We build low-voltage cabinets and need an open three-pole disconnector to isolate feeders for maintenance.
A circuit breaker always breaks the load first. The operator then opens this device by hand and must see that every pole is open.

1. Rating: 630 A continuous, 1000 V AC, 50 Hz, in cabinet air up to 40 °C, to IEC 60947-3, category AC-20.
2. It carries 17 kA for 1 s (34 kA peak) without opening, and stays open or closed wherever the operator leaves it.
3. Open gap at least 15 mm in each pole. Clearance elsewhere at least 8 mm, creepage at least 14 mm.
4. Our busbars are 50 mm wide at 80 mm pitch, with one M12 bolt per bar end. Upper and lower bolts are 235 mm apart. The bars' contact face must stand at least 50 mm off the panel.
5. It mounts upright on four M10 bolts at 262 mm (across) x 166 mm centres, already drilled in our panels. It needs an M10 earth connection.
6. Overall width at most 350 mm. Nothing, including the handle in any position, may stand more than 230 mm off the panel. It is worked from its right side.
7. Normal switching takes at most 150 N at the grip. A 250 N push against either end of travel does no damage.
8. Mass at most 7 kg, so that one fitter can hold it up.
9. Contacts can be cleaned, adjusted and replaced with hand tools in a dead cabinet.
10. Volume 5,000 a year. Works cost at most 110 euros, with tooling written off over three years.
11. The maker is a general switchgear works: machining, welding, presswork, sheet cutting and folding, thermoset and thermoplastic moulding, plating and assembly. Its suppliers offer castings, forgings, extrusions, springs, laminates, sintered parts and fasteners.

## Design

## What the numbers ask for

No load is broken, so there is no arc chute and no quick-break spring. Three cases size the parts:

- **Heat:** 630 A continuously. I aim at about 3.5 A/mm² in the main copper.
- **Fault:** two conductors 80 mm apart at 34 kA repel with 2×10⁻⁷ × 34,000² / 0.08 = 2,890 N/m, or about 350 N on a 120 mm pole.
- **Hand:** 250 N at the end of the handle, 174 mm from its shaft, is 43.5 N m.

## Opening three poles where the operator can see them

| Choice | Options | Decision |
|---|---|---|
| Contact motion | Hinged knife, or a bridge pulled straight out | Knife. A bridge needs straight guides and six parting contacts; the knife parts at three, and its hinge joints stay clamped |
| Drive | Handle on the hinge line, or a separate shaft with cranks and links | Separate shaft (next section) |
| Contact force | Springy copper, or steel springs | Steel. Copper loses its spring when warm |
| Frame | One large moulding, or three equal blocks in a stack | Stack. One smaller mould makes all three, which serves the cost limit |

Each pole has two copper blades gripping a fixed tongue at the top and hinged on another at the bottom. A crossbar joins the poles. The blades swing about 45° and leave 20.8 mm from blade edge to contact tongue.

## Bringing 24 N m down to a hand's pull

Two ring springs put about 130 N on each blade at the contact, and disc springs put about 730 N on the hinge. With friction at 0.2, the three poles need 0.2 × 6 × (130 N × 82 mm + 730 N × 12.5 mm) ≈ 24 N m.

The hinge line is 100 mm off the panel. A handle there could be only 130 mm long within the 230 mm depth. With the hand at 94 mm it would need 255 N, well over the limit.

So the shaft sits 33 mm off the panel, which leaves room for a 174 mm handle. Cranks of 25 mm radius drive the crossbar, 45 mm above the hinge. The worst ratio of lever arms is 24:42, so the shaft needs about 14 N m plus its own friction, or roughly 110 N at the middle of the grip. The handle turns 140°.

At ON the cranks stand 15° past dead centre, so a fault that pushes the blades out drives the handle harder against its stop. A disc spring on the shaft brakes it with about 480 N × 0.15 × 12 mm ≈ 0.9 N m; the handle's weight makes under 0.1 N m. When open, the blades lean forward and their weight holds them open.

A lug pinned to the shaft meets a steel block at each end of travel. The links hook over the shaft, and the hook bends under load, so they are S355.

## The current path

Terminal plates are 50 x 4 mm, 3.2 A/mm². The tongues pass through them as 45 x 4 mm tenons, 3.5 A/mm². The tenon is riveted over to carry force, then staked and soldered to carry current. Brazing would soften the copper.

Two 40 x 3 mm blades share the current at 2.6 A/mm². At the crossbar hole this rises to 630 / (2 × 25.8 × 3) = 4.1 A/mm² over a short length. I accept that because the wide copper on both sides draws the heat away.

The blades stay bare. Their sliding wipes off oxide, the contacts are greased, and silver plating would add cost.

## A stack that insulates itself

Three blocks 60 mm wide and two pairs of 20 mm spacers give the 80 mm pitch. Four M6 tie rods clamp them between steel side plates. Blocks, spacers and sheets enclose the earthed rods.

Mass decides the inside of the blocks. Solid ones would add about 0.38 kg each, 1.1 kg in all, and take the switch to 7.3 kg. They are therefore cored from both sides.

The rods screw into the left side plate. The nuts at that end then clamp the earth bracket and two of the feet steel to steel, whatever the plastic settles.

The crossbar is a 9.5 mm steel core in moulded tubes. A tube runs 22 mm from blade face to tube end. Sleeves insulate the core from the links, so no closed steel loop surrounds the middle pole. If an outer blade jams in mid-travel, the core sees 1,740 N × 40 mm over 85 mm³, about 820 MPa. That calls for heat-treated 42CrMo4.

## Materials and processes at 5,000 a year

| Pieces | Material | Process | What it asks |
|---|---|---|---|
| Pole blocks | BMC | Compression moulding | Draft, central web, cores from both sides |
| Spacers, sleeves | PA6-GF30 V0 | Injection moulding | Even walls |
| Crossbar tubes | PBT-GF30 V0 | Injection moulding | Draft both ways, gate clear of the blades |
| Handle | PBT-GF30 | Moulded round a steel insert | Cored grip |
| Plates, tongues | Copper, tinned | Stamping | Webs of about one thickness |
| Blades | Copper, bare | Stamping, ground bevels | Flat faces |
| Feet, side plates, carriers, earth bracket | DC01, zinc plated | Stamping | Holes clear of bends |
| Links; cranks | S355; S235 | Stamping | Flat profiles |
| Shaft, hub insert | C45 | Machined from bar | Stock sections |
| Crossbar core | 42CrMo4 | Sawn, ends turned | Stock diameter |
| Stop lug, stop blocks | S235 | Sawn from flat bar | Stock sections |
| Link pins | C10C | Cold heading | Low head, rolled groove |
| Ring and disc springs | Spring steel | Wire forming; stamping | Baked after plating |
| Insulating sheet, hand shield | Glass-epoxy | Routing | Through cuts only |

Tie rods, screws, nuts, washers, retaining clips, the stop pin and the shaft's disc spring are standard bought parts.

## Order of assembly

1. Join the tongues to the terminal plates and screw these to the blocks, with square nuts held in moulded slots.
2. Weld the cranks to the shaft, plate it and pin on the links.
3. Thread the ring springs through their carriers and wedge in the blades.
4. Screw the rods into the left plate and add its feet and earth bracket. Stack the blocks and spacers, lay in the shaft, and push on the left end.
5. Fit the blade pairs, set and lock the hinge nuts, and push the crossbar core through.
6. Close the right end and tighten the tie nuts to 4 N m on a flat fixture. Fit the stop lug, handle and terminal bolts.

## Check against the brief

| Need | Verdict |
|---|---|
| 630 A at 40 °C | To be tested. Highest local density in the blades is 4.1 A/mm² |
| 1000 V, IEC 60947-3, AC-20 | Missed until a jammed pole can no longer let the handle reach OFF (see below). The standard's type tests must then be passed before release |
| 17 kA for 1 s | To be tested. 110 A/mm² at the blades' crossbar holes |
| Stays where left | To be tested. Over-centre at ON, shaft brake, blades lean open |
| Open gap 15 mm | Met, 20.8 mm |
| Open poles in sight, worked from the right | Met: open blades lean 44° forward, past the hand shield; the handle is on the right |
| Clearance 8 mm | To be measured. 8.4 mm sideways from link pin to terminal plate when the plate is centred, but its screw holes let it shift by up to 0.6 mm, which leaves 7.8 mm. Even at OFF the pin's end stays 2 mm behind the plate, so the air path runs round the block's edge: 4.4 + 4.0 = 8.4 mm |
| Creepage 14 mm | To be measured; 22 mm along a crossbar tube |
| Busbars | Met: 80 mm pitch, 235 mm between bolts, face 56 mm off the panel |
| Panel bolts and earth | Met: open slots for M10 at 262 x 166 mm centres, M10 earth bolt |
| Width 350 mm, depth 230 mm | Met: 317 mm over earth bracket and shaft; 208 mm with the handle level |
| 150 N switching | To be tested, estimate 110 N |
| 250 N at the stops | To be tested. Shaft flats reach about 258 MPa in shear against about 290 MPa at yield |
| 7 kg | Met, 6.2 kg |
| Service with hand tools | Met: contacts lie bare at OFF for cleaning, hinge nuts adjust, and one end screw frees the crossbar. Fixed tongues come off with their plates, four screws each |
| 110 euros | Not costed. Material, labour and tooling over 15,000 switches must be added up before release. Served by one block used three times, one foot used four times, and bare blades |

A weak spot I accept:

- **Mounting bolts:** the tie nuts stand in front of them and keep a socket off. They need an open spanner, or cap screws and a key.

Two I don't accept:

- **Jammed blade:** if an outer blade jams in mid-travel, 250 N at the handle's end puts 1,740 N × 120/80 = 2,610 N in the nearer link. That is about 500 MPa against 355 MPa at yield, and its hook would bend. Near dead centre the crank's lever arm shrinks, and a smaller pull is enough. A bent hook lets the handle move toward OFF over a closed pole, and a disconnector to IEC 60947-3 must not show OFF then. The links need a deeper or thicker hook and the crossbar a thicker core, since near dead centre the same pull also takes the core well past its 820 MPa.
- **Locking:** there is no padlock point. The handle comes off, and the cabinet itself must be locked, but anyone with its key could still close the switch on a person working on the feeder. Safe isolation for maintenance is missed until that is cured. Before release the drive must take a padlock that holds it at OFF against 250 N on the handle, which adds some mass and cost. Where the shackle goes has still to be worked out. The stop lug turns 1.5 mm off its side plate, so a shackle through it has no room behind. An eye beside the handle would stand over 30 mm out from that 3 mm plate, which must bear the pull, and it must keep clear of the tie nuts and mounting bolts. The lock must also fit closely: 5° of play at the handle lets the blades back by 5° × 24/42 = 2.9°, which takes about 3 mm off the 20.8 mm gap, narrowest 56 mm along the blade from its hinge.

design.py (build123d, millimetres) builds the pieces and their assembly, and ends with product, the parts list, where each made piece names the folder of its shop programs. Its other words: bodies: what moves as one, the first standing still; joins: how the copies of a body hold; joints: a tree, each at 0 in the pose drawn; holds_by: the pair that keeps a setting, or hand, or load; flexible: thin and springy; stops: copies that meet at the end of a range; loops: pins that close a linkage; order: each copy with the way it comes from, and how far; show: about six seconds of the product at work; stands: false if it is held, hung or bolted down; mounted: what a wall, door or bench holds; yearly: how many are made in a year; spec: the ratings, loads, sizes and flows of such a product; tools: tool points with their payload. Part 1 of 2:

FILE: design.py
"""Open three-pole knife disconnector, 630 A, 1000 V, with a side handle."""
from math import acos, atan2, cos, degrees, prod, radians, sin, tan

from build123d import *

# Places are (x, f, h): across, forward of the mounting panel, and above the shaft.
# Outlines are lists of corners (u, v, radius); side outlines are drawn in (f, h).

PITCH = 80
POLES = (-PITCH, 0, PITCH)
GAPS = (-PITCH / 2, PITCH / 2)
BOTH = (1, -1)
MID = 135  # half the height over the terminals
DRAFT = 0.6

# Base: three pole blocks and four spacers, clamped between side plates
BASE_F, SHAFT_F, SHAFT_D = 30, 33, 12
BLOCK_W, BLOCK_H, BODY_H, SEAT_F, BACK_F = 60, 94, 75, 52, 8
LUG_DEEP, SPACER_H, SPACER_WALL, SPACER_WEB = 36, 22, 3.5, 2
SPACER_W = PITCH - BLOCK_W
WALL, POCKET_WALL, WEB, CHANNEL_R = 5, 4, 5, 15
SPIGOT_D, SPIGOT = 10, 3  # the spacers' spigots locate the blocks; their draft gives 0.2 of play
NUT_PAD, NUT_PAD_X, NUT_STOP, NUT_SLOT = 8, 26, 12.2, (5.2, 10.2)  # T-slots that hold the plate nuts under their holes
TIE_H, TIE_F, TIE_D, M6_HOLE = 83, (22, 38), 6, 6.6
TIE_LENGTH = 250  # the rods end at their nuts, clear of the mounting bolts' shanks
SHAFT_HOLE = 12.2
STACK_HOLES = [(f, s * TIE_H, M6_HOLE) for s in BOTH for f in TIE_F]
SHEET_T, SHEET_H, SHEET_HOLE = 1.5, 96, 26
SHEET_HOLES = [*STACK_HOLES, (SHAFT_F, 0, SHEET_HOLE)]
SHEET = [(BACK_F, -SHEET_H, 1), (59, -SHEET_H, 1), (59, 90, 1), (51, SHEET_H, 1), (BACK_F, SHEET_H, 1)]
SHIELD_HALF = [(110, 80, 1), (50, SHEET_H, 1), (BACK_F, SHEET_H, 1)]
SHIELD = SHIELD_HALF + [(f, -h, r) for f, h, r in SHIELD_HALF[::-1]]
SIDE_T = 3
SIDE = [(14, -BLOCK_H, 6), (46, -BLOCK_H, 6), (46, BLOCK_H, 6), (14, BLOCK_H, 6)]
SIDE_HOLES = [*STACK_HOLES, (SHAFT_F, 0, SHAFT_HOLE)]
# The rods are screwed into the left plate, so that their nuts clamp the earth bracket and the feet to it
# steel on steel, whatever the insulation settles
TAPPED_HOLES = [(SHAFT_F, 0, SHAFT_HOLE), *[(f, h, TIE_D) for f, h, _ in STACK_HOLES]]
SIDE_X = PITCH + BLOCK_W / 2 + SHEET_T + SIDE_T  # outer face of the side plates

# Feet: open slots for M10 bolts on 262 x 166 centres. The left feet slide under their started bolts to the slots' ends;
# the right bolts then pass the tie rods straight from the front, and the switch is centred and tightened
FOOT_T, FOOT_REACH, FOOT_W, FOOT_SLOT, MOUNT_X = 2.5, 29, 33, 11, 131
SLOT_X = MOUNT_X - 2
FOOT_LEG, FOOT_LEG_W, FOOT_TAPER = 46, 22, (12, 22)
EARTH_T, EARTH_W, EARTH_CORNER, EARTH_TOP, EARTH_DROP = 2, 29, 4, 10, 33
EARTH_REACH, EARTH_BOLT, M10_HOLE = 31, 17.5, 11

# Terminals: bar ends 50 x 4 with one M12 bolt each, 235 apart
PLATE_W, PLATE_T, PLATE_END, BOLT_H, M12_HOLE = 50, 4, 17.5, 117.5, 13.5
TERMINAL_BOLT = 45
FACE_F = SEAT_F + PLATE_T
SCREW_X, SCREW_H = 17.5, (31, 59)
PLATE = [(-PLATE_W / 2, PLATE_END, 1), (PLATE_W / 2, PLATE_END, 1), (PLATE_W / 2, MID, 1), (-PLATE_W / 2, MID, 1)]
PLATE_HOLES = [(0, BOLT_H, M12_HOLE), *[(s * SCREW_X, h, M6_HOLE) for s in BOTH for h in SCREW_H]]
TONGUE_T, ROOT_H, ROOT = 4, 45.5, 47
TENON, SOLDER_GAP = 45, 0.05
RIVET, RIVET_ROOM = (1.2, 46, 6), (2, 49, 9)  # the tenon's head behind the plate, and its recess in the block
STAKE_W, STAKE_LIP, STAKE_L, STAKE_DEEP, STAKE_PITCH = 2.5, 1.5, 10, 0.6, 18
SLOT_W, SLOT_L, SLOT_PUNCHED = TONGUE_T + 2 * SOLDER_GAP, TENON + 2 * SOLDER_GAP, TONGUE_T + 0.3
LEAD_LAND, LEAD_ANGLE = 2.4, 8  # bevel that spreads the blades

# Blades and their linkage
HINGE_F, HINGE_H, HINGE_HOLE, SWING = 100, -45, 6.2, 45
NUT_SIDES = (1, 1, -1)  # where each pole has its hinge nuts
BLADE_T, BLADE_BACK, BLADE_FRONT, BLADE_TOP, BLADE_FOOT = 3, 82, 122, 54, -60
BLADE_X = TONGUE_T / 2 + BLADE_T  # outer face of a blade
EDGE_FROM, EDGE_LAND, EDGE_ANGLE = 10, 1.8, 15  # the contact end's long edges are bevelled, ground rather than coined
BAR_D, BAR_HOLE, BAR_END, SLEEVE, END_HOLE = 14, 14.2, 100, 11.5, 6
# A steel core runs dry through insulating tubes and sleeves; a sunk screw holds each end tube on it
CORE_D, CORE_END, CORE_HOLE, TUBE_PLAY = 9.525, 88, 9.75, 0.2
END_FLOOR, END_SCREW, END_TAP, M3_HOLE = 3, (3, 10), (9, 2.5, 12), 3.4  # END_TAP: thread depth, drill and its depth
GATE_FLAT = 0.4  # along the back of the tubes, so that the gate's scar passes the blades
BUSH_D, BUSH_HOLE = 11.5, 11.7  # the sleeves bush the links' eyes, so no steel ring closes round the middle pole
WINDOW_H, WINDOW = -22, (8, 5)
RING_H, RING_WIRE, RING_R, RING_SEAT, RING_SEAT_F, RING_HOLE = (45, 30), 3, 17, 2.5, 99, 4.2  # pierced seats
RING_HOOK, RING_HOOK_R, RING_TIP, RING_POINT = 29, 6, 4.4, 0.8  # pointed tips, turned square to the blades
RING_FREE = 10  # degrees that a ring is formed further than it sits
RING_F = RING_SEAT_F + RING_HOOK_R + (RING_R - RING_HOOK_R) * cos(radians(RING_HOOK))  # its centre
CONTACT_F = 112  # front edge of the contact tongue
BLADE = [(BLADE_BACK, -53, 2), (92, BLADE_FOOT, 2), (110, BLADE_FOOT, 2), (BLADE_FRONT, -50, 2),
         (BLADE_FRONT, BLADE_TOP, 1.5), (BLADE_BACK, BLADE_TOP, 1.5)]
BLADE_HOLES = [(HINGE_F, 0, BAR_HOLE), (HINGE_F, HINGE_H, HINGE_HOLE), *[(RING_SEAT_F, h, RING_SEAT) for h in RING_H]]
CARRIER_T, TAB_W, TAB_REACH, TAB_R = 1.8, 7.6, 4.8, 1
CARRIER_BACK, CARRIER_HOLE = CONTACT_F + 5, 14.6  # the carrier's outline between the blades
TAB_ROOT = WINDOW_H - WINDOW[1] / 2 + CARRIER_T + TAB_R  # the tab lies on the window's sill, at the blade's potential
CARRIER = [(HINGE_F + TAB_W / 2, TAB_ROOT, 0), (HINGE_F + TAB_W / 2, -15, 1), (118, -15, 2), (118, 8, 5), (136, 26, 3),
           (136, 50, 3), (CARRIER_BACK, 50, 1), (CARRIER_BACK, 19, 2), (89, 10, 4), (89, -10, 4),
           (HINGE_F - TAB_W / 2, -15, 2), (HINGE_F - TAB_W / 2, TAB_ROOT, 0)]
CARRIER_HOLES = [(HINGE_F, 0, CARRIER_HOLE), *[(RING_F + RING_R, h, RING_HOLE) for h in RING_H]]
DISC_D, DISC_HOLE, DISC_T, DISC_RISE, DISC_FLAT = 25, 6.4, 0.8, 1.1, 11
DISC_SET = 0.35  # the discs are drawn free; the hinge nut flattens each by this much, for about 730 N
HINGE_BOLT, HINGE_SHANK = 30, 12  # the knife turns on the bolt's plain shank
CRANK_R, CRANK_AT = 25, 155  # at ON they are 15 degrees past dead centre, where a fault pulls them against the stop
CRANK_T, CRANK_HUB, CRANK_EYE, FORK = 2.5, 10, 6.5, 3.2
PIN_D, PIN_HOLE, PIN_HEAD, PIN_GRIP, PIN_GROOVE, PIN_LENGTH = 6, 6.2, (9, 1.5), 8.7, (5, 0.75), 10.7
PIN_F, PIN_H = SHAFT_F + CRANK_R * cos(radians(CRANK_AT)), CRANK_R * sin(radians(CRANK_AT))
LINK_T = 2.5
LINK_THROAT = [(2.5, 4, 6.5), (17.5, 4, 6.5), (26, 20.5, 7), (41, 20.5, 7), (47, 4, 7)]  # hooks over the shaft to the pin
LINK_HOOK = [*LINK_THROAT, (108.5, -11, 8), (108.5, 6, 8), (41, 38, 30), (11, 38, 20)]
LINK_HOLES = [(HINGE_F, 0, BUSH_HOLE), (PIN_F, PIN_H, PIN_HOLE)]
SLEEVE_X = LINK_T / 2 + 0.25
TUBE_REACH = PITCH / 2 - SLEEVE_X - SLEEVE - TUBE_PLAY  # from the middle of a pole to the next sleeve

# Shaft and handle
SHAFT_LEFT, SHAFT_RIGHT, HUB_X, END_CHAMFER = -121, 169, 151, 1
HANDLE_R, HANDLE_AT, HUB_D, HUB_T, RECESS_D, RECESS_DEEP = 174, 18, 36, 13, 19, 1.5
# Three flats on the shaft take the handle one way only; the round side points to a corner of the insert
FLAT_R, FLAT_X, KEY_TURN, SOCKET_PLAY = 4.75, HUB_X + RECESS_DEEP, 30, 0.05
INSERT_FLATS, INSERT_T, INSERT_GROOVE = 25.4, HUB_T - RECESS_DEEP, (24, 3)  # the hub is moulded into the groove
IN_HUB = Pos(Z=-HUB_T / 2) * Rot(0, 0, KEY_TURN)
NECK_W, GRIP_FROM, GRIP_W, GRIP_T = 20.5, 102, 29.5, 17
GRIP_SLOPE = degrees(atan2((GRIP_T - HUB_T) / 2, HANDLE_R - GRIP_FROM))
NECK_PANEL, GRIP_PANEL, PANEL_DEEP = (18, 96), 99, 2  # sunk panels, from and to these radii
HANDLE_WEB, HANDLE_RIM, BEAD, BEAD_T = 3.5, 2.5, 0.8, 2.5
HANDLE_HOLES, HANDLE_HOLE, NECK_DENT, GRIP_DENT, DENT_DEEP = (32, 82), 10.5, 57, 139, 0.8

# Standard parts
HEX = {6: (10, 4, 5.2), 10: (16, 6.4, 8.4), 12: (18, 7.5, 10.8)}  # ISO 4017, 4032: flats, head, nut
CAP_HEAD = {3: (5.5, 2.5, 1.5)}  # ISO 4762: head, key, depth of the socket
SQUARE_NUT = 5  # DIN 557 M6: height
WASHER = {10: (10.5, 20, 2), 12: (13, 24, 2.5)}  # ISO 7089: bore, outside, thickness
SPRING_WASHER = {6: (6.1, 11.8, 1.6), 10: (10.2, 18.1, 2.2), 12: (12.2, 21.1, 2.5)}  # DIN 127 B
CLIP = {5: (11, 0.7), 9: (18.5, 1.1)}  # DIN 6799: outside, thickness
GROOVE_D, GROOVE = 9, 1.3
CLIP_T = CLIP[GROOVE_D][1]

# Between two clips a disc spring presses the shaft on the left plate with about 480 N, and holds it where it is set
SHAFT_SPRING, SHAFT_SPRING_SET = (12.2, 25, 0.7, 1.6), 0.4  # DIN 2093 C 25, drawn free: bore, outside, thickness, height
SHAFT_WASHER = (12.1, 18, 1.2)  # DIN 988 S: bore, outside, thickness
SPRING_X = SIDE_T - SIDE_X
WASHER_X = SPRING_X + SHAFT_SPRING[3] - SHAFT_SPRING_SET
CLIPS = (-SIDE_X - CLIP_T, WASHER_X + SHAFT_WASHER[2], HUB_X + HUB_T + 0.1)  # their left faces
GROOVES = (CLIPS[0], *[x + CLIP_T - GROOVE for x in CLIPS[1:]])  # their left flanks


def root(h):
    """A tongue's shoulders and its tenon through the plate."""
    half = [(FACE_F, ROOT / 2), (FACE_F, TENON / 2), (SEAT_F - TAIL, TENON / 2)]
    return [(f, h + s * v, 0) for s in BOTH for f, v in half[::s]]


TAIL = prod(RIVET) / (TENON * TONGUE_T)  # what stands behind the plate before it is riveted
ROOT_IN, ROOT_OUT = ROOT_H - ROOT / 2, ROOT_H + ROOT / 2
CONTACT_TONGUE = [*root(ROOT_H), (CONTACT_F, ROOT_IN, 2), (CONTACT_F, 57, 2), (68, ROOT_OUT, 2)]
# The hinge tongue keeps 45 x 4 as far as the disc springs; its top edge then clears the carriers' tabs
HINGE_TONGUE = [*root(-ROOT_H), (74, -ROOT_OUT, 2), (BLADE_FRONT, -53, 2), (BLADE_FRONT, -32.5, 1),
                (117, -37, 2), (106, -26, 12), (94, -26, 2), (92.5, -18, 2), (85, -18, 2), (80, -ROOT_IN, 2)]

# From ON to OFF the handle turns 140 degrees and the blades 45. The handle runs from 58 degrees above level
# to 82 below, and stays in front of the panel
ON, OFF = -40, 100
# Outside the right side plate a lug, pinned to the shaft, meets a steel block at each end of the throw
STOP_LUG, STOP_BLOCK = (43, 22.225, 9.525), (16, 9.525, 6.35)  # cut from 7/8 x 3/8 and 3/8 x 1/4 inch bar
STOP_REACH, STOP_GAP, STOP_PIN = 32, 1.5, (3, 5, 22)  # ISO 8752 pin: bore, outside, length
STOP_X, STOP_AT = SIDE_X + STOP_GAP + STOP_LUG[2] / 2, (ON + OFF) / 2
CROSS_HOLE = Pos(Z=STOP_X) * Rot(0, 0, HANDLE_AT + KEY_TURN - STOP_AT) * Rot(90, 0, 0)  # in the shaft
SEAT_HOLE = SHAFT_D + 0.1  # in the cranks and the lug


def outline(corners, holes=()):
    """A flat shape from its rounded corners and its holes (u, v, diameter)."""
    with BuildSketch() as flat:
        Polygon(*[c[:2] for c in corners], align=None)
        for u, v, r in corners:
            if r:
                fillet(flat.vertices().sort_by_distance((u, v, 0))[0], r)
        for u, v, d in holes:
            with Locations((u, v)):
                Circle(d / 2, mode=Mode.SUBTRACT)
    return flat.sketch


def flat_piece(corners, holes, thickness):
    shape = outline(corners, holes)
    with BuildPart() as piece:
        extrude(shape, thickness / 2, both=True)
    return piece.part


def strap(length, r0, r1):
    """Corners of a tapered strap with round ends about u = 0 and u = length."""
    a = acos((r0 - r1) / length)
    v0, v1 = r0 / tan(a / 2), r1 * tan(a / 2)
    return [(-r0, -v0, r0 - 0.1), (length + r1, -v1, r1 - 0.1), (length + r1, v1, r1 - 0.1), (-r0, v0, r0 - 0.1)]


CRANK = strap(CRANK_R, CRANK_HUB, CRANK_EYE)
CRANK_HOLES = [(0, 0, SEAT_HOLE), (CRANK_R, 0, PIN_HOLE)]


def make_pole_block(seat_cored=True):
    pocket_h, pocket_high = (BODY_H + CHANNEL_R) / 2, BODY_H - CHANNEL_R - 2 * POCKET_WALL
    pocket_back, pocket_f = BACK_F + POCKET_WALL, SEAT_F - WALL
    with BuildPart() as block:
        with BuildSketch():
            with Locations((BACK_F, 0)):
                Rectangle(SEAT_F - BACK_F + 1, 2 * BODY_H, align=(Align.MIN, Align.CENTER))
            with Locations((BASE_F, 0)):
                RectangleRounded(LUG_DEEP, 2 * BLOCK_H, 1.5)
            SlotCenterToCenter(2 * SHAFT_F, SHAFT_D + 2, mode=Mode.SUBTRACT)  # goes over the shaft from the front
            with Locations(*[hole[:2] for hole in STACK_HOLES]):
                Circle(M6_HOLE / 2, mode=Mode.SUBTRACT)
        extrude(amount=BLOCK_W / 2, taper=DRAFT)
        split(bisect_by=Plane.YZ.offset(SEAT_F), keep=Keep.BOTTOM)  # the plates' seat is flat
        with BuildSketch(Plane.XY.offset(WEB / 2)):  # shaft channel and two pockets
            SlotCenterToCenter(2 * SHAFT_F, 2 * CHANNEL_R)
            with Locations(*[((pocket_back + pocket_f) / 2, s * pocket_h) for s in BOTH]):
                RectangleRounded(pocket_f - pocket_back, pocket_high, 1.5)
        extrude(amount=BLOCK_W / 2, taper=-DRAFT, mode=Mode.SUBTRACT)
        with BuildSketch() as pads, Locations(*[(pocket_f - NUT_PAD, s * pocket_h) for s in BOTH]):
            Rectangle(NUT_PAD + 2, pocket_high + 3, align=(Align.MIN, Align.CENTER))
        extrude(amount=NUT_STOP, taper=DRAFT)
        with BuildSketch():  # beyond the nuts' stops the pads have T-slots
            add(pads.sketch)
            with Locations(*[(pocket_f, s * h) for s in BOTH for h in SCREW_H]):
                for size in (NUT_SLOT, (2 * NUT_PAD, M6_HOLE)):
                    Rectangle(*size, align=(Align.MAX, Align.CENTER), mode=Mode.SUBTRACT)
        extrude(amount=NUT_PAD_X, taper=DRAFT)
        with BuildSketch(Plane.XY.offset(BLOCK_W / 2)), Locations(*[hole[:2] for hole in STACK_HOLES]):
            Circle(SPIGOT_D / 2)
        extrude(amount=-SPIGOT - 0.5, taper=DRAFT, mode=Mode.SUBTRACT)
        if seat_cored:
            with Locations(*[Plane.YZ * Pos(s * h, SCREW_X, SEAT_F) for s in BOTH for h in SCREW_H]):
                Hole(M6_HOLE / 2, WALL + 1)
            with BuildSketch(Plane.YZ.offset(SEAT_F)), Locations(*[(s * ROOT_H, 0) for s in BOTH]):
                RectangleRounded(*RIVET_ROOM[1:], 1)
            extrude(amount=-RIVET_ROOM[0], taper=3, mode=Mode.SUBTRACT)
        mirror(about=Plane.XY)
    return block.part


def make_spacer():
    rods = [(f - BASE_F, 0) for f in TIE_F]
    with BuildPart() as spacer:
        with BuildSketch():
            RectangleRounded(LUG_DEEP, SPACER_H, 3)
        extrude(amount=SPACER_W / 2, taper=DRAFT)
        with BuildSketch(Plane.XY.offset(SPACER_WEB / 2)):  # cored from both ends
            RectangleRounded(LUG_DEEP - 2 * SPACER_WALL, SPACER_H - 2 * SPACER_WALL, 1.5)
        extrude(amount=SPACER_W / 2, taper=-DRAFT, mode=Mode.SUBTRACT)
        with Locations(*rods):
            Hole(SPIGOT_D / 2 - 1)
        with BuildSketch(), Locations(*rods):
            Circle(SPIGOT_D / 2)
            Circle(M6_HOLE / 2, mode=Mode.SUBTRACT)
        extrude(amount=SPACER_W / 2 + SPIGOT, taper=DRAFT)
        mirror(about=Plane.XY)
    return spacer.part


def make_insulating_sheet():
    return flat_piece(SHEET, SHEET_HOLES, SHEET_T)


def make_hand_shield():
    return flat_piece(SHIELD, SHEET_HOLES, SHEET_T)


def make_side_plate():
    return flat_piece(SIDE, SIDE_HOLES, SIDE_T)


def make_tapped_side_plate():
    return flat_piece(SIDE, TAPPED_HOLES, SIDE_T)


def angle(reach, leg, t):
    """Section of a strip bent square with an inside radius of one thickness."""
    return outline([(0, 0, 2 * t), (reach, 0, 0), (reach, t, 0), (t, t, t), (t, leg, 0), (0, leg, 0)])


FOOT_EDGE = [(FOOT_W / 2, FOOT_TAPER[0], 5), (FOOT_LEG_W / 2, FOOT_TAPER[1], 5), (FOOT_LEG_W / 2, FOOT_LEG, 6)]


def make_foot():
    section = angle(FOOT_REACH, FOOT_LEG, FOOT_T)
    edge = [(FOOT_W / 2, 0, 0), *FOOT_EDGE]
    leg = outline(edge + [(-u, v, r) for u, v, r in edge[::-1]], [(0, f, M6_HOLE) for f in TIE_F])
    with BuildPart() as foot:
        extrude(Plane.XZ * section, FOOT_W / 2, both=True)
        extrude(Plane.YZ * leg, FOOT_REACH, mode=Mode.INTERSECT)
        with BuildSketch():
            with Locations((FOOT_REACH, 0)):
                SlotCenterToCenter(2 * (SIDE_X + FOOT_REACH - SLOT_X), FOOT_SLOT)
        extrude(amount=FOOT_T, mode=Mode.SUBTRACT)
    return foot.part


def make_earth_bracket():
    section = angle(EARTH_REACH, EARTH_DROP + EARTH_TOP, EARTH_T)
    with BuildPart() as bracket:
        extrude(Plane.XZ * section, EARTH_W / 2, both=True)
        fillet(bracket.edges().filter_by(Axis.X).group_by(Axis.Z)[-1], EARTH_CORNER)
        with Locations((EARTH_BOLT, 0)):
            Hole(M10_HOLE / 2)
        with Locations(*[Plane.YZ * Pos(f - BASE_F, EARTH_DROP) for f in TIE_F]):
            Hole(M6_HOLE / 2)
    return bracket.part


def make_terminal_plate(staked=True):
    """Staking closes the slot on the tongue's faces and raises lips against them; the joint is then soldered."""
    shape = outline(PLATE, PLATE_HOLES)
    with BuildPart() as plate:
        extrude(shape, PLATE_T)
        with Locations((0, ROOT_H, PLATE_T / 2)):
            Box(SLOT_W if staked else SLOT_PUNCHED, SLOT_L, PLATE_T, mode=Mode.SUBTRACT)
        if staked:
            with Locations((0, ROOT_H, PLATE_T)):
                with GridLocations(SLOT_W + 2 * STAKE_LIP + STAKE_W, STAKE_PITCH, 2, 3):
                    Box(STAKE_W, STAKE_L, 2 * STAKE_DEEP, mode=Mode.SUBTRACT)
                with GridLocations(SLOT_W + STAKE_LIP, STAKE_PITCH, 2, 3):
                    Box(STAKE_LIP, STAKE_L, 2 * STAKE_DEEP)
    return plate.part


def bevels(f, inward, thickness, land, slope):
    """Section of what is taken off both faces at an upright edge."""
    run = (thickness - land) / 2 / tan(radians(slope))
    with BuildSketch(Plane.XZ) as section:
        Polygon((f + inward * run, thickness / 2), (f, land / 2), (f, thickness / 2), align=None)
        mirror(about=Plane.XZ)
    return section.sketch


def riveted(blank, h):
    """A tongue with its tenon spread to a head behind the plate."""
    with BuildPart() as tongue:
        add(blank)
        split(bisect_by=Plane.YZ.offset(SEAT_F))
        with Locations((SEAT_F - RIVET[0] / 2, h)):
            Box(*RIVET)
    return tongue.part


def contact_blank():
    shape, lead = outline(CONTACT_TONGUE), bevels(CONTACT_F, -1, TONGUE_T, LEAD_LAND, LEAD_ANGLE)
    with BuildPart() as tongue:
        extrude(shape, TONGUE_T / 2, both=True)
        extrude(lead, ROOT_OUT, dir=(0, 1, 0), mode=Mode.SUBTRACT)
    return tongue.part


def hinge_blank():
    return flat_piece(HINGE_TONGUE, [(HINGE_F, HINGE_H, HINGE_HOLE)], TONGUE_T)


def make_contact_tongue():
    return riveted(contact_blank(), ROOT_H)


def make_hinge_tongue():
    return riveted(hinge_blank(), -ROOT_H)


def make_blade():
    shape = outline(BLADE, BLADE_HOLES)
    edges = [Pos(Y=EDGE_FROM) * bevels(f, s, BLADE_T, EDGE_LAND, EDGE_ANGLE) for f, s in zip((BLADE_BACK, BLADE_FRONT), BOTH)]
    with BuildPart() as blade:
        extrude(shape, BLADE_T / 2, both=True)
        with Locations((HINGE_F, WINDOW_H)):
            Box(*WINDOW, BLADE_T, mode=Mode.SUBTRACT)
        for edge in edges:
            extrude(edge, BLADE_TOP, dir=(0, 1, 0), mode=Mode.SUBTRACT)
    return blade.part


def make_carrier(hand):
    """Holds the rings level and the open blades apart; its bent tab reaches into the blade's window."""
    shape = outline(CARRIER, CARRIER_HOLES)
    with BuildPart() as carrier:
        extrude(shape, CARRIER_T)
        with BuildSketch(Plane.XZ.offset(-TAB_ROOT)):
            with Locations((HINGE_F, CARRIER_T / 2)):
                Rectangle(TAB_W, CARRIER_T)
        revolve(axis=Axis((0, TAB_ROOT, CARRIER_T + TAB_R), (-1, 0, 0)), revolution_arc=90)
        extrude(carrier.faces().sort_by(Axis.Z)[-1], TAB_REACH - CARRIER_T - TAB_R)
        if hand < 0:
            mirror(about=Plane.XY, mode=Mode.REPLACE)
    return carrier.part


def make_left_carrier():
    return make_carrier(1)


def make_right_carrier():
    return make_carrier(-1)


def make_ring_spring():
    x = (RING_R - RING_HOOK_R) * sin(radians(RING_HOOK))
    with BuildPart() as ring:
        with BuildLine():
            hook = JernArc((0, x), (0, 1), RING_HOOK_R, -RING_HOOK)
            bow = JernArc(hook @ 1, hook % 1, RING_R, 2 * RING_HOOK - 360)
            JernArc(bow @ 1, bow % 1, RING_HOOK_R, -RING_HOOK)
        with BuildSketch(Plane.XZ.offset(-x)):
            Circle(RING_WIRE / 2)
        sweep()
        extrude(ring.faces().filter_by(GeomType.PLANE), x - RING_TIP)
        chamfer(ring.faces().filter_by(GeomType.PLANE).edges(), RING_POINT)
    return ring.part


def disc_face(z):
    """A face of the disc spring from bore to rim, as (radius, height)."""
    return [(DISC_HOLE / 2, z + DISC_RISE), (DISC_FLAT / 2, z + DISC_RISE), (DISC_D / 2, z)]


def make_disc_spring():
    with BuildPart() as disc:
        with BuildSketch(Plane.XZ):
            Polygon(*disc_face(0), *disc_face(DISC_T)[::-1], align=None)
        revolve(axis=Axis.Z)
    return disc.part


def tube(bore, outside, length):
    with BuildPart() as piece:
        with BuildSketch():
            Circle(outside / 2)
            Circle(bore / 2, mode=Mode.SUBTRACT)
        extrude(amount=length)
    return piece.part


def make_crossbar_core():
    thread, drill, depth = END_TAP
    with BuildPart() as core:
        Cylinder(CORE_D / 2, 2 * CORE_END)
        chamfer(core.edges().filter_by(GeomType.CIRCLE), END_CHAMFER)
        with Locations(*core.faces().filter_by(GeomType.PLANE)):
            CounterBoreHole(drill / 2, END_SCREW[0] / 2, thread, depth)
    return core.part


def bar_tube(up, down):
    """A moulded length of the crossbar, drafted both ways from where it bears."""
    with BuildPart() as piece:
        for length in filter(None, (up, -down)):
            with BuildSketch():
                Circle(BAR_D / 2)
                Circle(CORE_HOLE / 2, mode=Mode.SUBTRACT)
            extrude(amount=length, taper=DRAFT)
    return piece.part


def with_gate_flat(round_tube):
    with BuildPart() as piece:
        add(round_tube)
        for s in BOTH:
            split(bisect_by=Plane.YZ.offset(GATE_FLAT - BAR_D / 2).rotated((0, s * DRAFT, 0)))
    return piece.part


def make_middle_tube():
    return with_gate_flat(bar_tube(TUBE_REACH, TUBE_REACH))


def core_seat():
    """The end of the end tube's bore, beyond the middle of the pole."""
    with BuildPart() as seat:
        with BuildSketch():
            Circle(CORE_HOLE / 2)
        extrude(amount=CORE_END - PITCH, taper=DRAFT)
    return seat.part


def make_end_tube():
    inner, seat, floor = bar_tube(0, TUBE_REACH), core_seat(), CORE_END + END_FLOOR
    with BuildPart() as cap:
        with BuildSketch():
            Circle(BAR_D / 2)
        extrude(amount=BAR_END - PITCH, taper=DRAFT)
        fillet(cap.edges().group_by(Axis.Z)[-1], 0.8)
        add(inner)
        add(seat, mode=Mode.SUBTRACT)
        with BuildSketch(Plane.XY.offset(floor - PITCH)):
            Circle(END_HOLE / 2)
        extrude(amount=BAR_END - floor, taper=-DRAFT, mode=Mode.SUBTRACT)
        Hole(M3_HOLE / 2)
    return with_gate_flat(cap.part)


def make_sleeve():
    body, bush = bar_tube(0, SLEEVE), tube(CORE_HOLE, BUSH_D, SLEEVE_X)
    with BuildPart() as sleeve:
        add([body, bush])
    return sleeve.part


def make_link():
    return flat_piece(LINK_HOOK, LINK_HOLES, LINK_T)


def make_crank():
    return flat_piece(CRANK, CRANK_HOLES, CRANK_T)


def make_stop_lug():
    with BuildPart() as lug:
        with Locations((STOP_REACH - STOP_LUG[0] / 2, 0)):
            Box(*STOP_LUG)
        Hole(SEAT_HOLE / 2)
        with Locations(Plane.XZ):
            Hole(STOP_PIN[1] / 2)
    return lug.part


def make_stop_block():
    with BuildPart() as block:
        Box(*STOP_BLOCK)
    return block.part


def make_link_pin():
    head_d, head_t = PIN_HEAD
    r, neck, groove_end = PIN_D / 2, PIN_GROOVE[0] / 2, PIN_GRIP + PIN_GROOVE[1]
    with BuildPart() as pin:
        with BuildSketch(Plane.XZ):  # groove for a DIN 6799 clip 5
            Polygon((0, -head_t), (head_d / 2, -head_t), (head_d / 2, 0), (r, 0), (r, PIN_GRIP), (neck, PIN_GRIP), (neck, groove_end),
                    (r, groove_end), (r, PIN_LENGTH - 0.4), (r - 0.4, PIN_LENGTH), (0, PIN_LENGTH), align=None)
        revolve(axis=Axis.Z)
    return pin.part


def make_shaft():
    with BuildPart() as shaft:
        with BuildSketch(Plane.XY.offset(SHAFT_LEFT)):
            Circle(SHAFT_D / 2)
        extrude(amount=SHAFT_RIGHT - SHAFT_LEFT)
        chamfer(shaft.edges().filter_by(GeomType.CIRCLE), END_CHAMFER)
        with BuildSketch(*[Plane.XY.offset(z) for z in GROOVES]):  # for DIN 6799 clips 9
            Circle(SHAFT_D)
            Circle(GROOVE_D / 2, mode=Mode.SUBTRACT)
        extrude(amount=GROOVE, mode=Mode.SUBTRACT)
        with BuildSketch(Plane.XY.offset(FLAT_X)):  # the handle's flats
            Circle(SHAFT_D)
            with Locations((-FLAT_R, 0)):
                Rectangle(SHAFT_D, 2 * FLAT_R, align=(Align.MIN, Align.CENTER), mode=Mode.SUBTRACT)
        extrude(amount=SHAFT_RIGHT - FLAT_X, mode=Mode.SUBTRACT)
        with Locations(CROSS_HOLE):
            Hole(STOP_PIN[1] / 2)
    return shaft.part


def socket():
    """Three walls lie on the shaft's flats; three sides of an octagon hold its round side."""
    flat = FLAT_R + SOCKET_PLAY
    with BuildSketch() as hole:
        RegularPolygon(SHAFT_D / 2 + SOCKET_PLAY, 8, major_radius=False, rotation=22.5)
        with Locations((-flat, 0)):
            Rectangle(SHAFT_D, 2 * flat, align=(Align.MIN, Align.CENTER), mode=Mode.INTERSECT)
    return hole.sketch


def make_hub_insert(broached=True):
    hole, (groove_d, groove_w) = socket(), INSERT_GROOVE
    with BuildPart() as insert:
        with BuildSketch():
            RegularPolygon(INSERT_FLATS / 2, 6, major_radius=False)
            if broached:
                add(hole, mode=Mode.SUBTRACT)
        extrude(amount=INSERT_T)
        with BuildSketch(Plane.XY.offset(INSERT_T / 2)):
            Circle(INSERT_FLATS)
            Circle(groove_d / 2, mode=Mode.SUBTRACT)
        extrude(amount=groove_w / 2, both=True, mode=Mode.SUBTRACT)
    return insert.part


def lever(grow, start=0, nose=0):
    """The outline of neck and grip from a radius outward, grown all round."""
    edge = [(start, -NECK_W / 2 - grow, nose), (GRIP_FROM, -NECK_W / 2 - grow, 100), (HANDLE_R - 3 + grow, -GRIP_W / 2 - grow, 4 + grow)]
    edge = edge[::2] if start else edge
    return outline([*edge, (HANDLE_R + grow, 0, 40), *[(u, -v, r) for u, v, r in edge[::-1]]])


def neck_panel(wall, radius, start=NECK_PANEL[0]):
    return Pos((start + NECK_PANEL[1]) / 2, 0) * RectangleRounded(NECK_PANEL[1] - start, NECK_W - 2 * wall, radius)


def grip_plane(depth):
    """Lies so deep under the sloping inner face of the grip."""
    return Plane(Pos(GRIP_FROM, 0, HUB_T / 2 - depth) * Rot(0, -GRIP_SLOPE, 0))


def handle_hollows():
    # Neck and grip are cored to even walls from the outer face
    neck, floor = neck_panel(HANDLE_WEB, 1.5, INSERT_FLATS / 2 + HANDLE_RIM), PANEL_DEEP + HANDLE_WEB
    grip = [Pos(Z=s * GRIP_T / 2) * lever(-HANDLE_RIM - 0.15 * s, GRIP_PANEL + 0.15 * s, 1.5) for s in BOTH]
    with BuildPart() as hollows:
        loft(grip, ruled=True)
        split(bisect_by=grip_plane(floor), keep=Keep.BOTTOM)
        extrude(Pos(Z=-HUB_T / 2) * neck, HUB_T - floor, taper=1)
    return hollows.part


def make_handle():
    body, bead, hollows = [lever(0), Pos(Z=GRIP_T / 2) * lever(-0.15)], lever(BEAD), handle_hollows()
    neck, grip = neck_panel(HANDLE_RIM, 6), Pos(-GRIP_FROM, 0) * lever(-HANDLE_RIM, GRIP_PANEL, 6)
    insert = IN_HUB * make_hub_insert(broached=False)
    with BuildPart() as handle:
        loft(body, ruled=True)
        with BuildSketch(Plane.XZ):  # the grip thickens toward its end
            Polygon((0, HUB_T / 2), (GRIP_FROM, HUB_T / 2), (HANDLE_R, GRIP_T / 2), (0, GRIP_T), align=None)
        extrude(amount=GRIP_W, both=True, mode=Mode.SUBTRACT)
        with BuildSketch():
            Circle(HUB_D / 2)
        extrude(amount=HUB_T / 2, taper=1)
        with BuildSketch():  # bead along the parting line
            add(bead)
            Circle(HUB_D / 2 + BEAD)
        extrude(amount=BEAD_T / 2)
        mirror(about=Plane.XY)
        for floor, panel, dent in ((Plane.XY.offset(HUB_T / 2 - PANEL_DEEP), neck, NECK_DENT),
                                   (grip_plane(PANEL_DEEP), grip, GRIP_DENT - GRIP_FROM)):
            extrude(floor * panel, 2 * PANEL_DEEP, dir=(0, 0, 1), mode=Mode.SUBTRACT)
            with BuildSketch(floor), Locations((dent, 0)):
                Circle(HANDLE_HOLE / 2)
            extrude(amount=DENT_DEEP, dir=(0, 0, -1), mode=Mode.SUBTRACT)
        add([hollows, insert], mode=Mode.SUBTRACT)
        with Locations(*[(r, 0) for r in HANDLE_HOLES]):
            Hole(HANDLE_HOLE / 2)
        Hole(RECESS_D / 2)
    return handle.part


def hexagon(flats, height):
    with BuildPart() as body:
        Cylinder(0.58 * flats, height, align=(Align.CENTER, Align.CENTER, Align.MIN))
        chamfer(body.edges().filter_by(GeomType.CIRCLE), 0.07 * flats)
        with BuildSketch():
            RegularPolygon(flats / 2, 6, major_radius=False)
        extrude(amount=height, mode=Mode.INTERSECT)
    return body.part


def make_rod(d, length):
    with BuildPart() as rod:
        Cylinder(d / 2, length, align=(Align.CENTER, Align.CENTER, Align.MAX))
        chamfer(rod.edges().sort_by(Axis.Z)[0], 0.6)
    return rod.part


def make_bolt(d, length):
    return hexagon(*HEX[d][:2]) + make_rod(d, length)


def make_cap_screw(d, length):
    shank, (head, key, deep) = make_rod(d, length), CAP_HEAD[d]
    with BuildPart() as screw:
        Cylinder(head / 2, d, align=(Align.CENTER, Align.CENTER, Align.MIN))
        with BuildSketch(Plane.XY.offset(d)):
            RegularPolygon(key / 2, 6, major_radius=False)
        extrude(amount=-deep, mode=Mode.SUBTRACT)
        add(shank)
    return screw.part


def make_nut(d):
    return hexagon(HEX[d][0], HEX[d][2]) - Cylinder(d / 2, 3 * d)


def make_square_nut(d):
    with BuildPart() as nut:
        Box(HEX[d][0], HEX[d][0], SQUARE_NUT, align=(Align.CENTER, Align.CENTER, Align.MIN))
        Hole(d / 2)
    return nut.part


def make_spring_washer(d):
    # Drawn pressed flat, as it sits
    return tube(*SPRING_WASHER[d]) - Pos(d, 0) * Box(2 * d, 0.1 * d, d, rotation=(20, 0, 0))


def make_shaft_spring():
    bore, outside, t, height = SHAFT_SPRING
    with BuildPart() as spring:
        with BuildSketch(Plane.XZ):
            Polygon((outside / 2, 0), (outside / 2, t), (bore / 2, height), (bore / 2, height - t), align=None)
        revolve(axis=Axis.Z)
    return spring.part


def make_stop_pin():
    _, d, length = STOP_PIN
    return Pos(Z=-length / 2) * tube(*STOP_PIN) - Pos(d / 2, 0) * Box(d, 0.1 * d, length)


def make_clip(d):
    # Drawn without its inner reliefs
    outside, t = CLIP[d]
    return tube(d, outside, t) - Pos(outside / 2, 0) * Box(outside, 0.8 * d, 3 * t)


def at(x, f, h):
    return [x, -f, MID + h]


def side(x, f=0, h=0, turn=0):
    """Places a side outline: its z points left."""
    return Plane(at(x, f, h), x_dir=(0, -1, 0), z_dir=(-1, 0, 0)).location * Rot(0, 0, turn)


def across(way, x, f, h, turn=0):
    """Places a round piece with its z to the right (1) or left (-1)."""
    return side(x, f, h, turn) * Rot(90 + 90 * way, 0, 0)


def front(x, f, h, turn=0, way=1):
    """Places a piece with its z toward the viewer (1) or the panel (-1)."""
    return Pos(*at(x, f, h)) * Rot(90 * way, 0, 0) * Rot(0, 0, turn)

if __name__ == "__main__":
    block, spacer, foot = make_pole_block(), make_spacer(), make_foot()
    plate, contact_tongue, hinge_tongue = make_terminal_plate(), make_contact_tongue(), make_hinge_tongue()
    blade, left_carrier, right_carrier = make_blade(), make_left_carrier(), make_right_carrier()
    ring, disc, end_tube, sleeve = make_ring_spring(), make_disc_spring(), make_end_tube(), make_sleeve()
    link, crank, pin, pin_clip, shaft_clip = make_link(), make_crank(), make_link_pin(), make_clip(5), make_clip(9)
    stop_block, square_nut, end_screw = make_stop_block(), make_square_nut(6), make_cap_screw(*END_SCREW)
    tie_rod, plate_screw, hinge_bolt, terminal_bolt = make_rod(TIE_D, TIE_LENGTH), make_bolt(6, 20), make_bolt(6, HINGE_BOLT), make_bolt(12, TERMINAL_BOLT)
    nut6, nut12, lock6, lock12, washer12 = make_nut(6), make_nut(12), make_spring_washer(6), make_spring_washer(12), tube(*WASHER[12])

    foot_x, lock_t, disc_x = SIDE_X + FOOT_T, SPRING_WASHER[6][2], BLADE_X + DISC_RISE + DISC_T - DISC_SET
    earth = Pos(*at(-foot_x - EARTH_BOLT, BASE_F, TIE_H - EARTH_DROP)) * Rot(180, 0, 0)
    nut_f = SEAT_F - WALL + (SCREW_X - HEX[6][0] / 2 - WEB / 2) * tan(radians(DRAFT))
    ties = [(s, foot_x + EARTH_T * (s < 0 < h), f, h) for s in BOTH for f, h, _ in STACK_HOLES]
    screws = [(x + k * SCREW_X, s * h) for x in POLES for k in BOTH for s in BOTH for h in SCREW_H]
    terminals = [(x, s * BOLT_H) for x in POLES for s in BOTH]
    hinges = list(zip(POLES, NUT_SIDES))
    hub = side(HUB_X + HUB_T / 2, SHAFT_F, 0, HANDLE_AT)
    lug = side(STOP_X, SHAFT_F, 0, STOP_AT)
    stops = [side(SIDE_X + STOP_BLOCK[2] / 2, SHAFT_F, 0, STOP_AT - end)
             * Pos(STOP_REACH - STOP_BLOCK[0] / 2, s * (STOP_LUG[1] + STOP_BLOCK[1]) / 2) for s, end in zip(BOTH, (ON, OFF))]

    assembly = Compound(children=[
        *[side(x) * block for x in POLES],  # Pole block
        *[side(x, BASE_F, s * TIE_H) * spacer for x in GAPS for s in BOTH],  # Spacer
        side(-SIDE_X + SIDE_T + SHEET_T / 2) * make_insulating_sheet(),  # Insulating sheet-1
        side(SIDE_X - SIDE_T - SHEET_T / 2) * make_hand_shield(),  # Hand shield-1
        side(SIDE_X - SIDE_T / 2) * make_side_plate(),  # Side plate-1
        side(SIDE_T / 2 - SIDE_X) * make_tapped_side_plate(),  # Tapped side plate-1
        *[front(s * SIDE_X, 0, k * TIE_H, 90 - 90 * s) * foot for s in BOTH for k in BOTH],  # Foot
        *[across(1, (TIE_LENGTH - EARTH_T) / 2, f, h) * tie_rod for f, h, _ in STACK_HOLES],  # Tie rod
        *[across(s, s * x, f, h) * lock6 for s, x, f, h in ties],  # Tie spring washer
        *[across(s, s * (x + lock_t), f, h, 30) * nut6 for s, x, f, h in ties],  # Tie nut
        Pos(*at(-foot_x, BASE_F, TIE_H - EARTH_DROP)) * Rot(0, 0, 180) * make_earth_bracket(),  # Earth bracket-1
        earth * Pos(0, 0, -EARTH_T) * Rot(180, 0, 0) * make_bolt(10, 30),  # Earth bolt-1
        earth * tube(*WASHER[10]),  # Earth washer-1
        earth * Pos(0, 0, WASHER[10][2]) * make_spring_washer(10),  # Earth spring washer-1
        earth * Pos(0, 0, WASHER[10][2] + SPRING_WASHER[10][2]) * Rot(0, 0, 30) * make_nut(10),  # Earth nut-1
        *[front(x, SEAT_F, 0, 90 - 90 * s) * plate for x in POLES for s in BOTH],  # Terminal plate
        *[side(x) * contact_tongue for x in POLES],  # Contact tongue
        *[side(x) * hinge_tongue for x in POLES],  # Hinge tongue
        *[front(x, FACE_F, h) * lock6 for x, h in screws],  # Plate spring washer
        *[front(x, FACE_F + lock_t, h, 30) * plate_screw for x, h in screws],  # Plate screw
        *[front(x, nut_f, h, way=-1) * square_nut for x, h in screws],  # Plate nut
        *[front(x, SEAT_F, h, way=-1) * terminal_bolt for x, h in terminals],  # Terminal bolt
        *[front(x, FACE_F, h) * washer12 for x, h in terminals],  # Terminal washer
        *[front(x, FACE_F + WASHER[12][2], h) * lock12 for x, h in terminals],  # Terminal spring washer
        *[front(x, FACE_F + WASHER[12][2] + SPRING_WASHER[12][2], h, 30) * nut12 for x, h in terminals],  # Terminal nut
        *[side(x + s * (BLADE_X - BLADE_T / 2)) * blade for x in POLES for s in BOTH],  # Blade
        *[side(x) * left_carrier for x in POLES],  # Left carrier
        *[side(x) * right_carrier for x in POLES],  # Right carrier
        *[Pos(*at(x, RING_SEAT_F, h)) * Rot(0, 0, -90) * ring for x in POLES for h in RING_H],  # Ring spring
        *[across(s, x + s * BLADE_X, HINGE_F, HINGE_H) * disc for x in POLES for s in BOTH],  # Disc spring
        *[across(-s, x - s * disc_x, HINGE_F, HINGE_H, 30) * hinge_bolt for x, s in hinges],  # Hinge bolt
        *[across(s, x + s * disc_x, HINGE_F, HINGE_H, 30) * nut6 for x, s in hinges],  # Hinge nut
        *[across(s, x + s * (disc_x + HEX[6][2]), HINGE_F, HINGE_H, 30) * nut6 for x, s in hinges],  # Hinge locknut
        side(0, HINGE_F) * make_crossbar_core(),  # Crossbar core-1
        side(0, HINGE_F) * make_middle_tube(),  # Middle tube-1
        *[across(s, s * PITCH, HINGE_F, 0) * end_tube for s in BOTH],  # End tube
        *[across(s, s * (CORE_END + END_FLOOR), HINGE_F, 0) * end_screw for s in BOTH],  # Crossbar screw, thread lock
        *[across(-s, x + s * SLEEVE_X, HINGE_F, 0) * sleeve for x in GAPS for s in BOTH],  # Sleeve
        *[side(x) * link for x in GAPS],  # Link
        *[side(x + s * (FORK + CRANK_T) / 2, SHAFT_F, 0, CRANK_AT) * crank for x in GAPS for s in BOTH],  # Crank
        lug * make_stop_lug(),  # Stop lug-1
        lug * Rot(90, 0, 0) * make_stop_pin(),  # Stop pin-1
        *[place * stop_block for place in stops],  # Stop block
        *[side(x + FORK / 2 + CRANK_T, PIN_F, PIN_H) * pin for x in GAPS],  # Link pin
        *[side(x + FORK / 2 + CRANK_T - PIN_GRIP, PIN_F, PIN_H, -90) * pin_clip for x in GAPS],  # Pin clip
        across(1, 0, SHAFT_F, 0, HANDLE_AT + KEY_TURN) * make_shaft(),  # Shaft-1
        across(1, SPRING_X, SHAFT_F, 0) * make_shaft_spring(),  # Shaft spring-1
        across(1, WASHER_X, SHAFT_F, 0) * tube(*SHAFT_WASHER),  # Shaft washer-1
        *[across(1, x, SHAFT_F, 0) * shaft_clip for x in CLIPS],  # Shaft clip
        hub * IN_HUB * make_hub_insert(),  # Hub insert-1
        hub * make_handle(),  # Handle-1
    ])


def copies(name, *numbers):
    return [f"{name}-{n}" for n in numbers]


def every(name, count):
    return copies(name, *range(1, count + 1))


def put(names, way=None, travel=40):
    return {"put": names, "from": way, "travel": travel} if way else {"put": names}


def thread(male, d, pitch, start, end):
    return {"male": male, "d": d, "pitch": pitch, "from": start, "to": end}


def made(name, material, finish, **more):
    return {name: {"folder": name.lower().replace(" ", "_"), "material": material, "finish": finish, **more}}


RIGHT, LEFT, FRONT, BACK, ABOVE, BELOW = [1, 0, 0], [-1, 0, 0], [0, -1, 0], [0, 1, 0], [0, 0, 1], [0, 0, -1]
PHASES = (1, 2, 3)
END_SCREWS = every("Crossbar screw, thread lock", 2)
TONGUES = [(f"{tongue} tongue-{n}", f"Terminal plate-{2 * n - k}") for n in PHASES for k, tongue in ((1, "Contact"), (0, "Hinge"))]


def knife_steps(n):
    # The rings are turned through the carriers' holes. Each blade, tilted clear of its tab,
    # wedges in under their tips by its bevelled edge until they snap into their seats
    return {"group": f"knife {n}", "steps": [
        put([f"Left carrier-{n}"]), put([f"Right carrier-{n}"], RIGHT),
        *[{**put([ring], ABOVE, 30), "turn": {"at": at(POLES[n - 1], RING_F, h), "axis": ABOVE, "angle": 180}}
          for ring, h in zip(copies("Ring spring", 2 * n, 2 * n - 1), RING_H[::-1])],
        *[{**put([blade], BACK), "turn": {"at": at(POLES[n - 1] + s * TONGUE_T / 2, HINGE_F, BLADE_TOP), "axis": FRONT, "angle": 2.5 * s}}
          for blade, s in zip(copies("Blade", 2 * n - 1, 2 * n), BOTH)],
        *([put(["Middle tube-1"], LEFT, 60)] if n == 2 else [])]}


def pole_steps(n):
    eight = range(8 * n - 7, 8 * n + 1)
    return {"group": f"pole {n}", "steps": [
        put([f"Pole block-{n}"]),
        put(copies("Plate nut", *eight[:4]), RIGHT), put(copies("Plate nut", *eight[4:]), LEFT),
        put([f"@terminal {2 * n - 1}"], FRONT), put([f"@terminal {2 * n}"], FRONT),
        put(copies("Plate spring washer", *eight), FRONT, 80), put(copies("Plate screw", *eight), FRONT, 90)]}


def hinge_steps(n):
    """Each piece of a hinge comes from the front, then moves sideways by the length given."""
    s = NUT_SIDES[n - 1]
    ways = {f"Disc spring-{2 * n - 1}": 3, f"Disc spring-{2 * n}": -3, f"Hinge bolt-{n}": -(HINGE_BOLT + 1) * s, f"Hinge nut-{n}": 22 * s, f"Hinge locknut-{n}": 17 * s}
    return [put([f"@knife {n}"], FRONT, 70), *[{"put": [name], "path": [[x, 0, 0], [0, -50, 0]]} for name, x in ways.items()]]


product = {
    "name": "Three-pole knife disconnector 630 A",
    "yearly": 5000,
    "pieces": {
        **made("Pole block", "BMC", "#b9b4b0 plastic"),
        **made("Spacer", "PA6-GF30 V0", "#cfcca0 plastic"),
        **made("Insulating sheet", "G10 laminate", "#d3d1a6 plastic"),
        **made("Hand shield", "G10 laminate", "#d3d1b0 plastic"),
        **made("Side plate", "steel DC01", "zinc steel"),
        **made("Tapped side plate", "steel DC01", "zinc steel",
               threads=[thread(False, TIE_D, 1, [f, h, -SIDE_T / 2], [f, h, SIDE_T / 2]) for f, h, _ in STACK_HOLES]),
        **made("Foot", "steel DC01", "zinc steel"),
        **made("Earth bracket", "steel DC01", "zinc steel"),
        **made("Terminal plate", "copper ETP", "tin", set=True),
        **made("Contact tongue", "copper ETP", "tin", set=True),
        **made("Hinge tongue", "copper ETP", "tin", set=True),
        **made("Blade", "copper ETP", "copper"),
        **made("Left carrier", "steel DC01", "zinc steel"),
        **made("Right carrier", "steel DC01", "zinc steel"),
        **made("Ring spring", "spring steel", "zinc steel"),
        **made("Disc spring", "spring steel", "zinc steel", flexible=True),
        **made("Crossbar core", "alloy steel 42CrMo4", "zinc steel",
               threads=[thread(False, END_SCREW[0], 0.5, [0, 0, s * CORE_END], [0, 0, s * (CORE_END - END_TAP[0])]) for s in BOTH]),
        **made("Middle tube", "PBT-GF30 V0", "#ddd6d3 plastic"),
        **made("End tube", "PBT-GF30 V0", "#ddd6d3 plastic"),
        **made("Sleeve", "PA6-GF30 V0", "black plastic"),
        **made("Link", "structural steel S355", "zinc steel"),
        **made("Crank", "mild steel S235", "zinc steel"),
        **made("Stop lug", "mild steel S235", "zinc steel"),
        **made("Stop block", "mild steel S235", "zinc steel"),
        **made("Link pin", "cold-heading steel C10C", "zinc steel"),
        **made("Shaft", "steel C45", "zinc steel"),
        **made("Hub insert", "steel C45", "blackened steel"),
        **made("Handle", "PBT-GF30", "#26272a plastic"),
        "Tie rod": {"bought": f"ROD M6x{TIE_LENGTH}"},
        "Plate screw": {"bought": "ISO4017 M6x20"},
        "Hinge bolt": {"bought": f"hexagon bolt with plain shank ISO 4014 M6x{HINGE_BOLT}", "material": "bolt steel 23MnB4", "finish": "zinc steel",
                       "threads": [thread(True, 6, 1, [0, 0, -HINGE_SHANK], [0, 0, -HINGE_BOLT])]},
        "Crossbar screw, thread lock": {"bought": "ISO4762 M3x10"},
        "Earth bolt": {"bought": "ISO4017 M10x30"},
        "Terminal bolt": {"bought": f"ISO4017 M12x{TERMINAL_BOLT}"},
        **{name: {"bought": "ISO4032 M6"} for name in ("Tie nut", "Hinge nut", "Hinge locknut")},
        "Plate nut": {"bought": "square nut DIN 557 M6", "material": "mild steel S235", "finish": "zinc steel",
                      "threads": [thread(False, 6, 1, [0, 0, 0], [0, 0, SQUARE_NUT])]},
        "Earth nut": {"bought": "ISO4032 M10"},
        "Terminal nut": {"bought": "ISO4032 M12"},
        "Earth washer": {"bought": "ISO7089 M10"},
        "Terminal washer": {"bought": "ISO7089 M12"},
        **{f"{name} spring washer": {"bought": f"spring washer DIN 127 B{d}", "material": "spring steel", "finish": "zinc steel"}
           for name, d in (("Tie", 6), ("Plate", 6), ("Earth", 10), ("Terminal", 12))},
        "Pin clip": {"bought": "DIN6799 5", "finish": "blackened steel"},
        "Shaft clip": {"bought": "DIN6799 9", "finish": "blackened steel"},
        "Shaft spring": {"bought": "disc spring DIN 2093 C 25", "material": "spring steel", "finish": "blackened steel", "flexible": True},
        "Shaft washer": {"bought": "support washer DIN 988 S 12x18", "material": "spring steel", "finish": "blackened steel"},
        "Stop pin": {"bought": "spring pin ISO 8752 5x22", "material": "spring steel", "finish": "blackened steel"},
    },
    "bodies": {  # pins, clips and sleeves are free to turn, and are listed with what carries them
        "frame": every("Pole block", 3),
        "drive": ["Shaft-1", "Handle-1", "Hub insert-1", "Stop lug-1", "Stop pin-1", "Shaft washer-1", *every("Crank", 4),
                  *every("Link pin", 2), *every("Pin clip", 2), *every("Shaft clip", 3)],
        "left link": ["Link-1"],
        "right link": ["Link-2"],
        "knives": [*every("Blade", 6), *every("Left carrier", 3), *every("Right carrier", 3), *every("Ring spring", 6),
                   *every("Disc spring", 6), *every("Hinge bolt", 3), *every("Hinge nut", 3), *every("Hinge locknut", 3),
                   "Crossbar core-1", "Middle tube-1", *every("End tube", 2), *END_SCREWS, *every("Sleeve", 4)],
    },
    "joins": [
        # The riveted tenon carries the load; tin-silver solder, which leaves the copper hard, carries the current
        *[[tongue, plate, how] for tongue, plate in TONGUES for how in ("stake", "solder")],
        *[[f"Ring spring-{2 * n - i}", f"Blade-{2 * n - k}", "snap"] for n in PHASES for i in (0, 1) for k in (0, 1)],
        # MAG fillets outside each fork and behind each block; the beads are not drawn
        *[[arm, "Shaft-1", "weld"] for arm in every("Crank", 4)],
        *[[name, "Side plate-1", "weld"] for name in every("Stop block", 2)],
        ["Handle-1", "Hub insert-1", "overmould"],
        *[["Stop pin-1", name, "press"] for name in ("Stop lug-1", "Shaft-1")],
    ],
    "joints": [
        {"name": "handle", "type": "hinge", "on": "frame", "moves": "drive", "at": at(0, SHAFT_F, 0), "axis": RIGHT,
         "range": [ON, OFF], "holds_by": ["Shaft spring-1", "Shaft washer-1"]},
        # Blades and link pins have no range of their own: the linkage limits the blades to SWING
        {"name": "blades", "type": "hinge", "on": "frame", "moves": "knives", "at": at(0, HINGE_F, HINGE_H), "axis": RIGHT,
         "holds_by": ["Blade-3", "Hinge tongue-2"]},
        *[{"name": f"{hand} pin", "type": "hinge", "on": "drive", "moves": f"{hand} link", "at": at(x, PIN_F, PIN_H), "axis": RIGHT}
          for hand, x in zip(("left", "right"), GAPS)],
    ],
    "loops": [{"between": [f"{hand} link", "knives"], "at": at(x, HINGE_F, 0), "axis": RIGHT} for hand, x in zip(("left", "right"), GAPS)],
    "stops": [{"joint": "handle", "at": end, "between": ["Stop lug-1", f"Stop block-{n}"]} for n, end in ((1, ON), (2, OFF))],
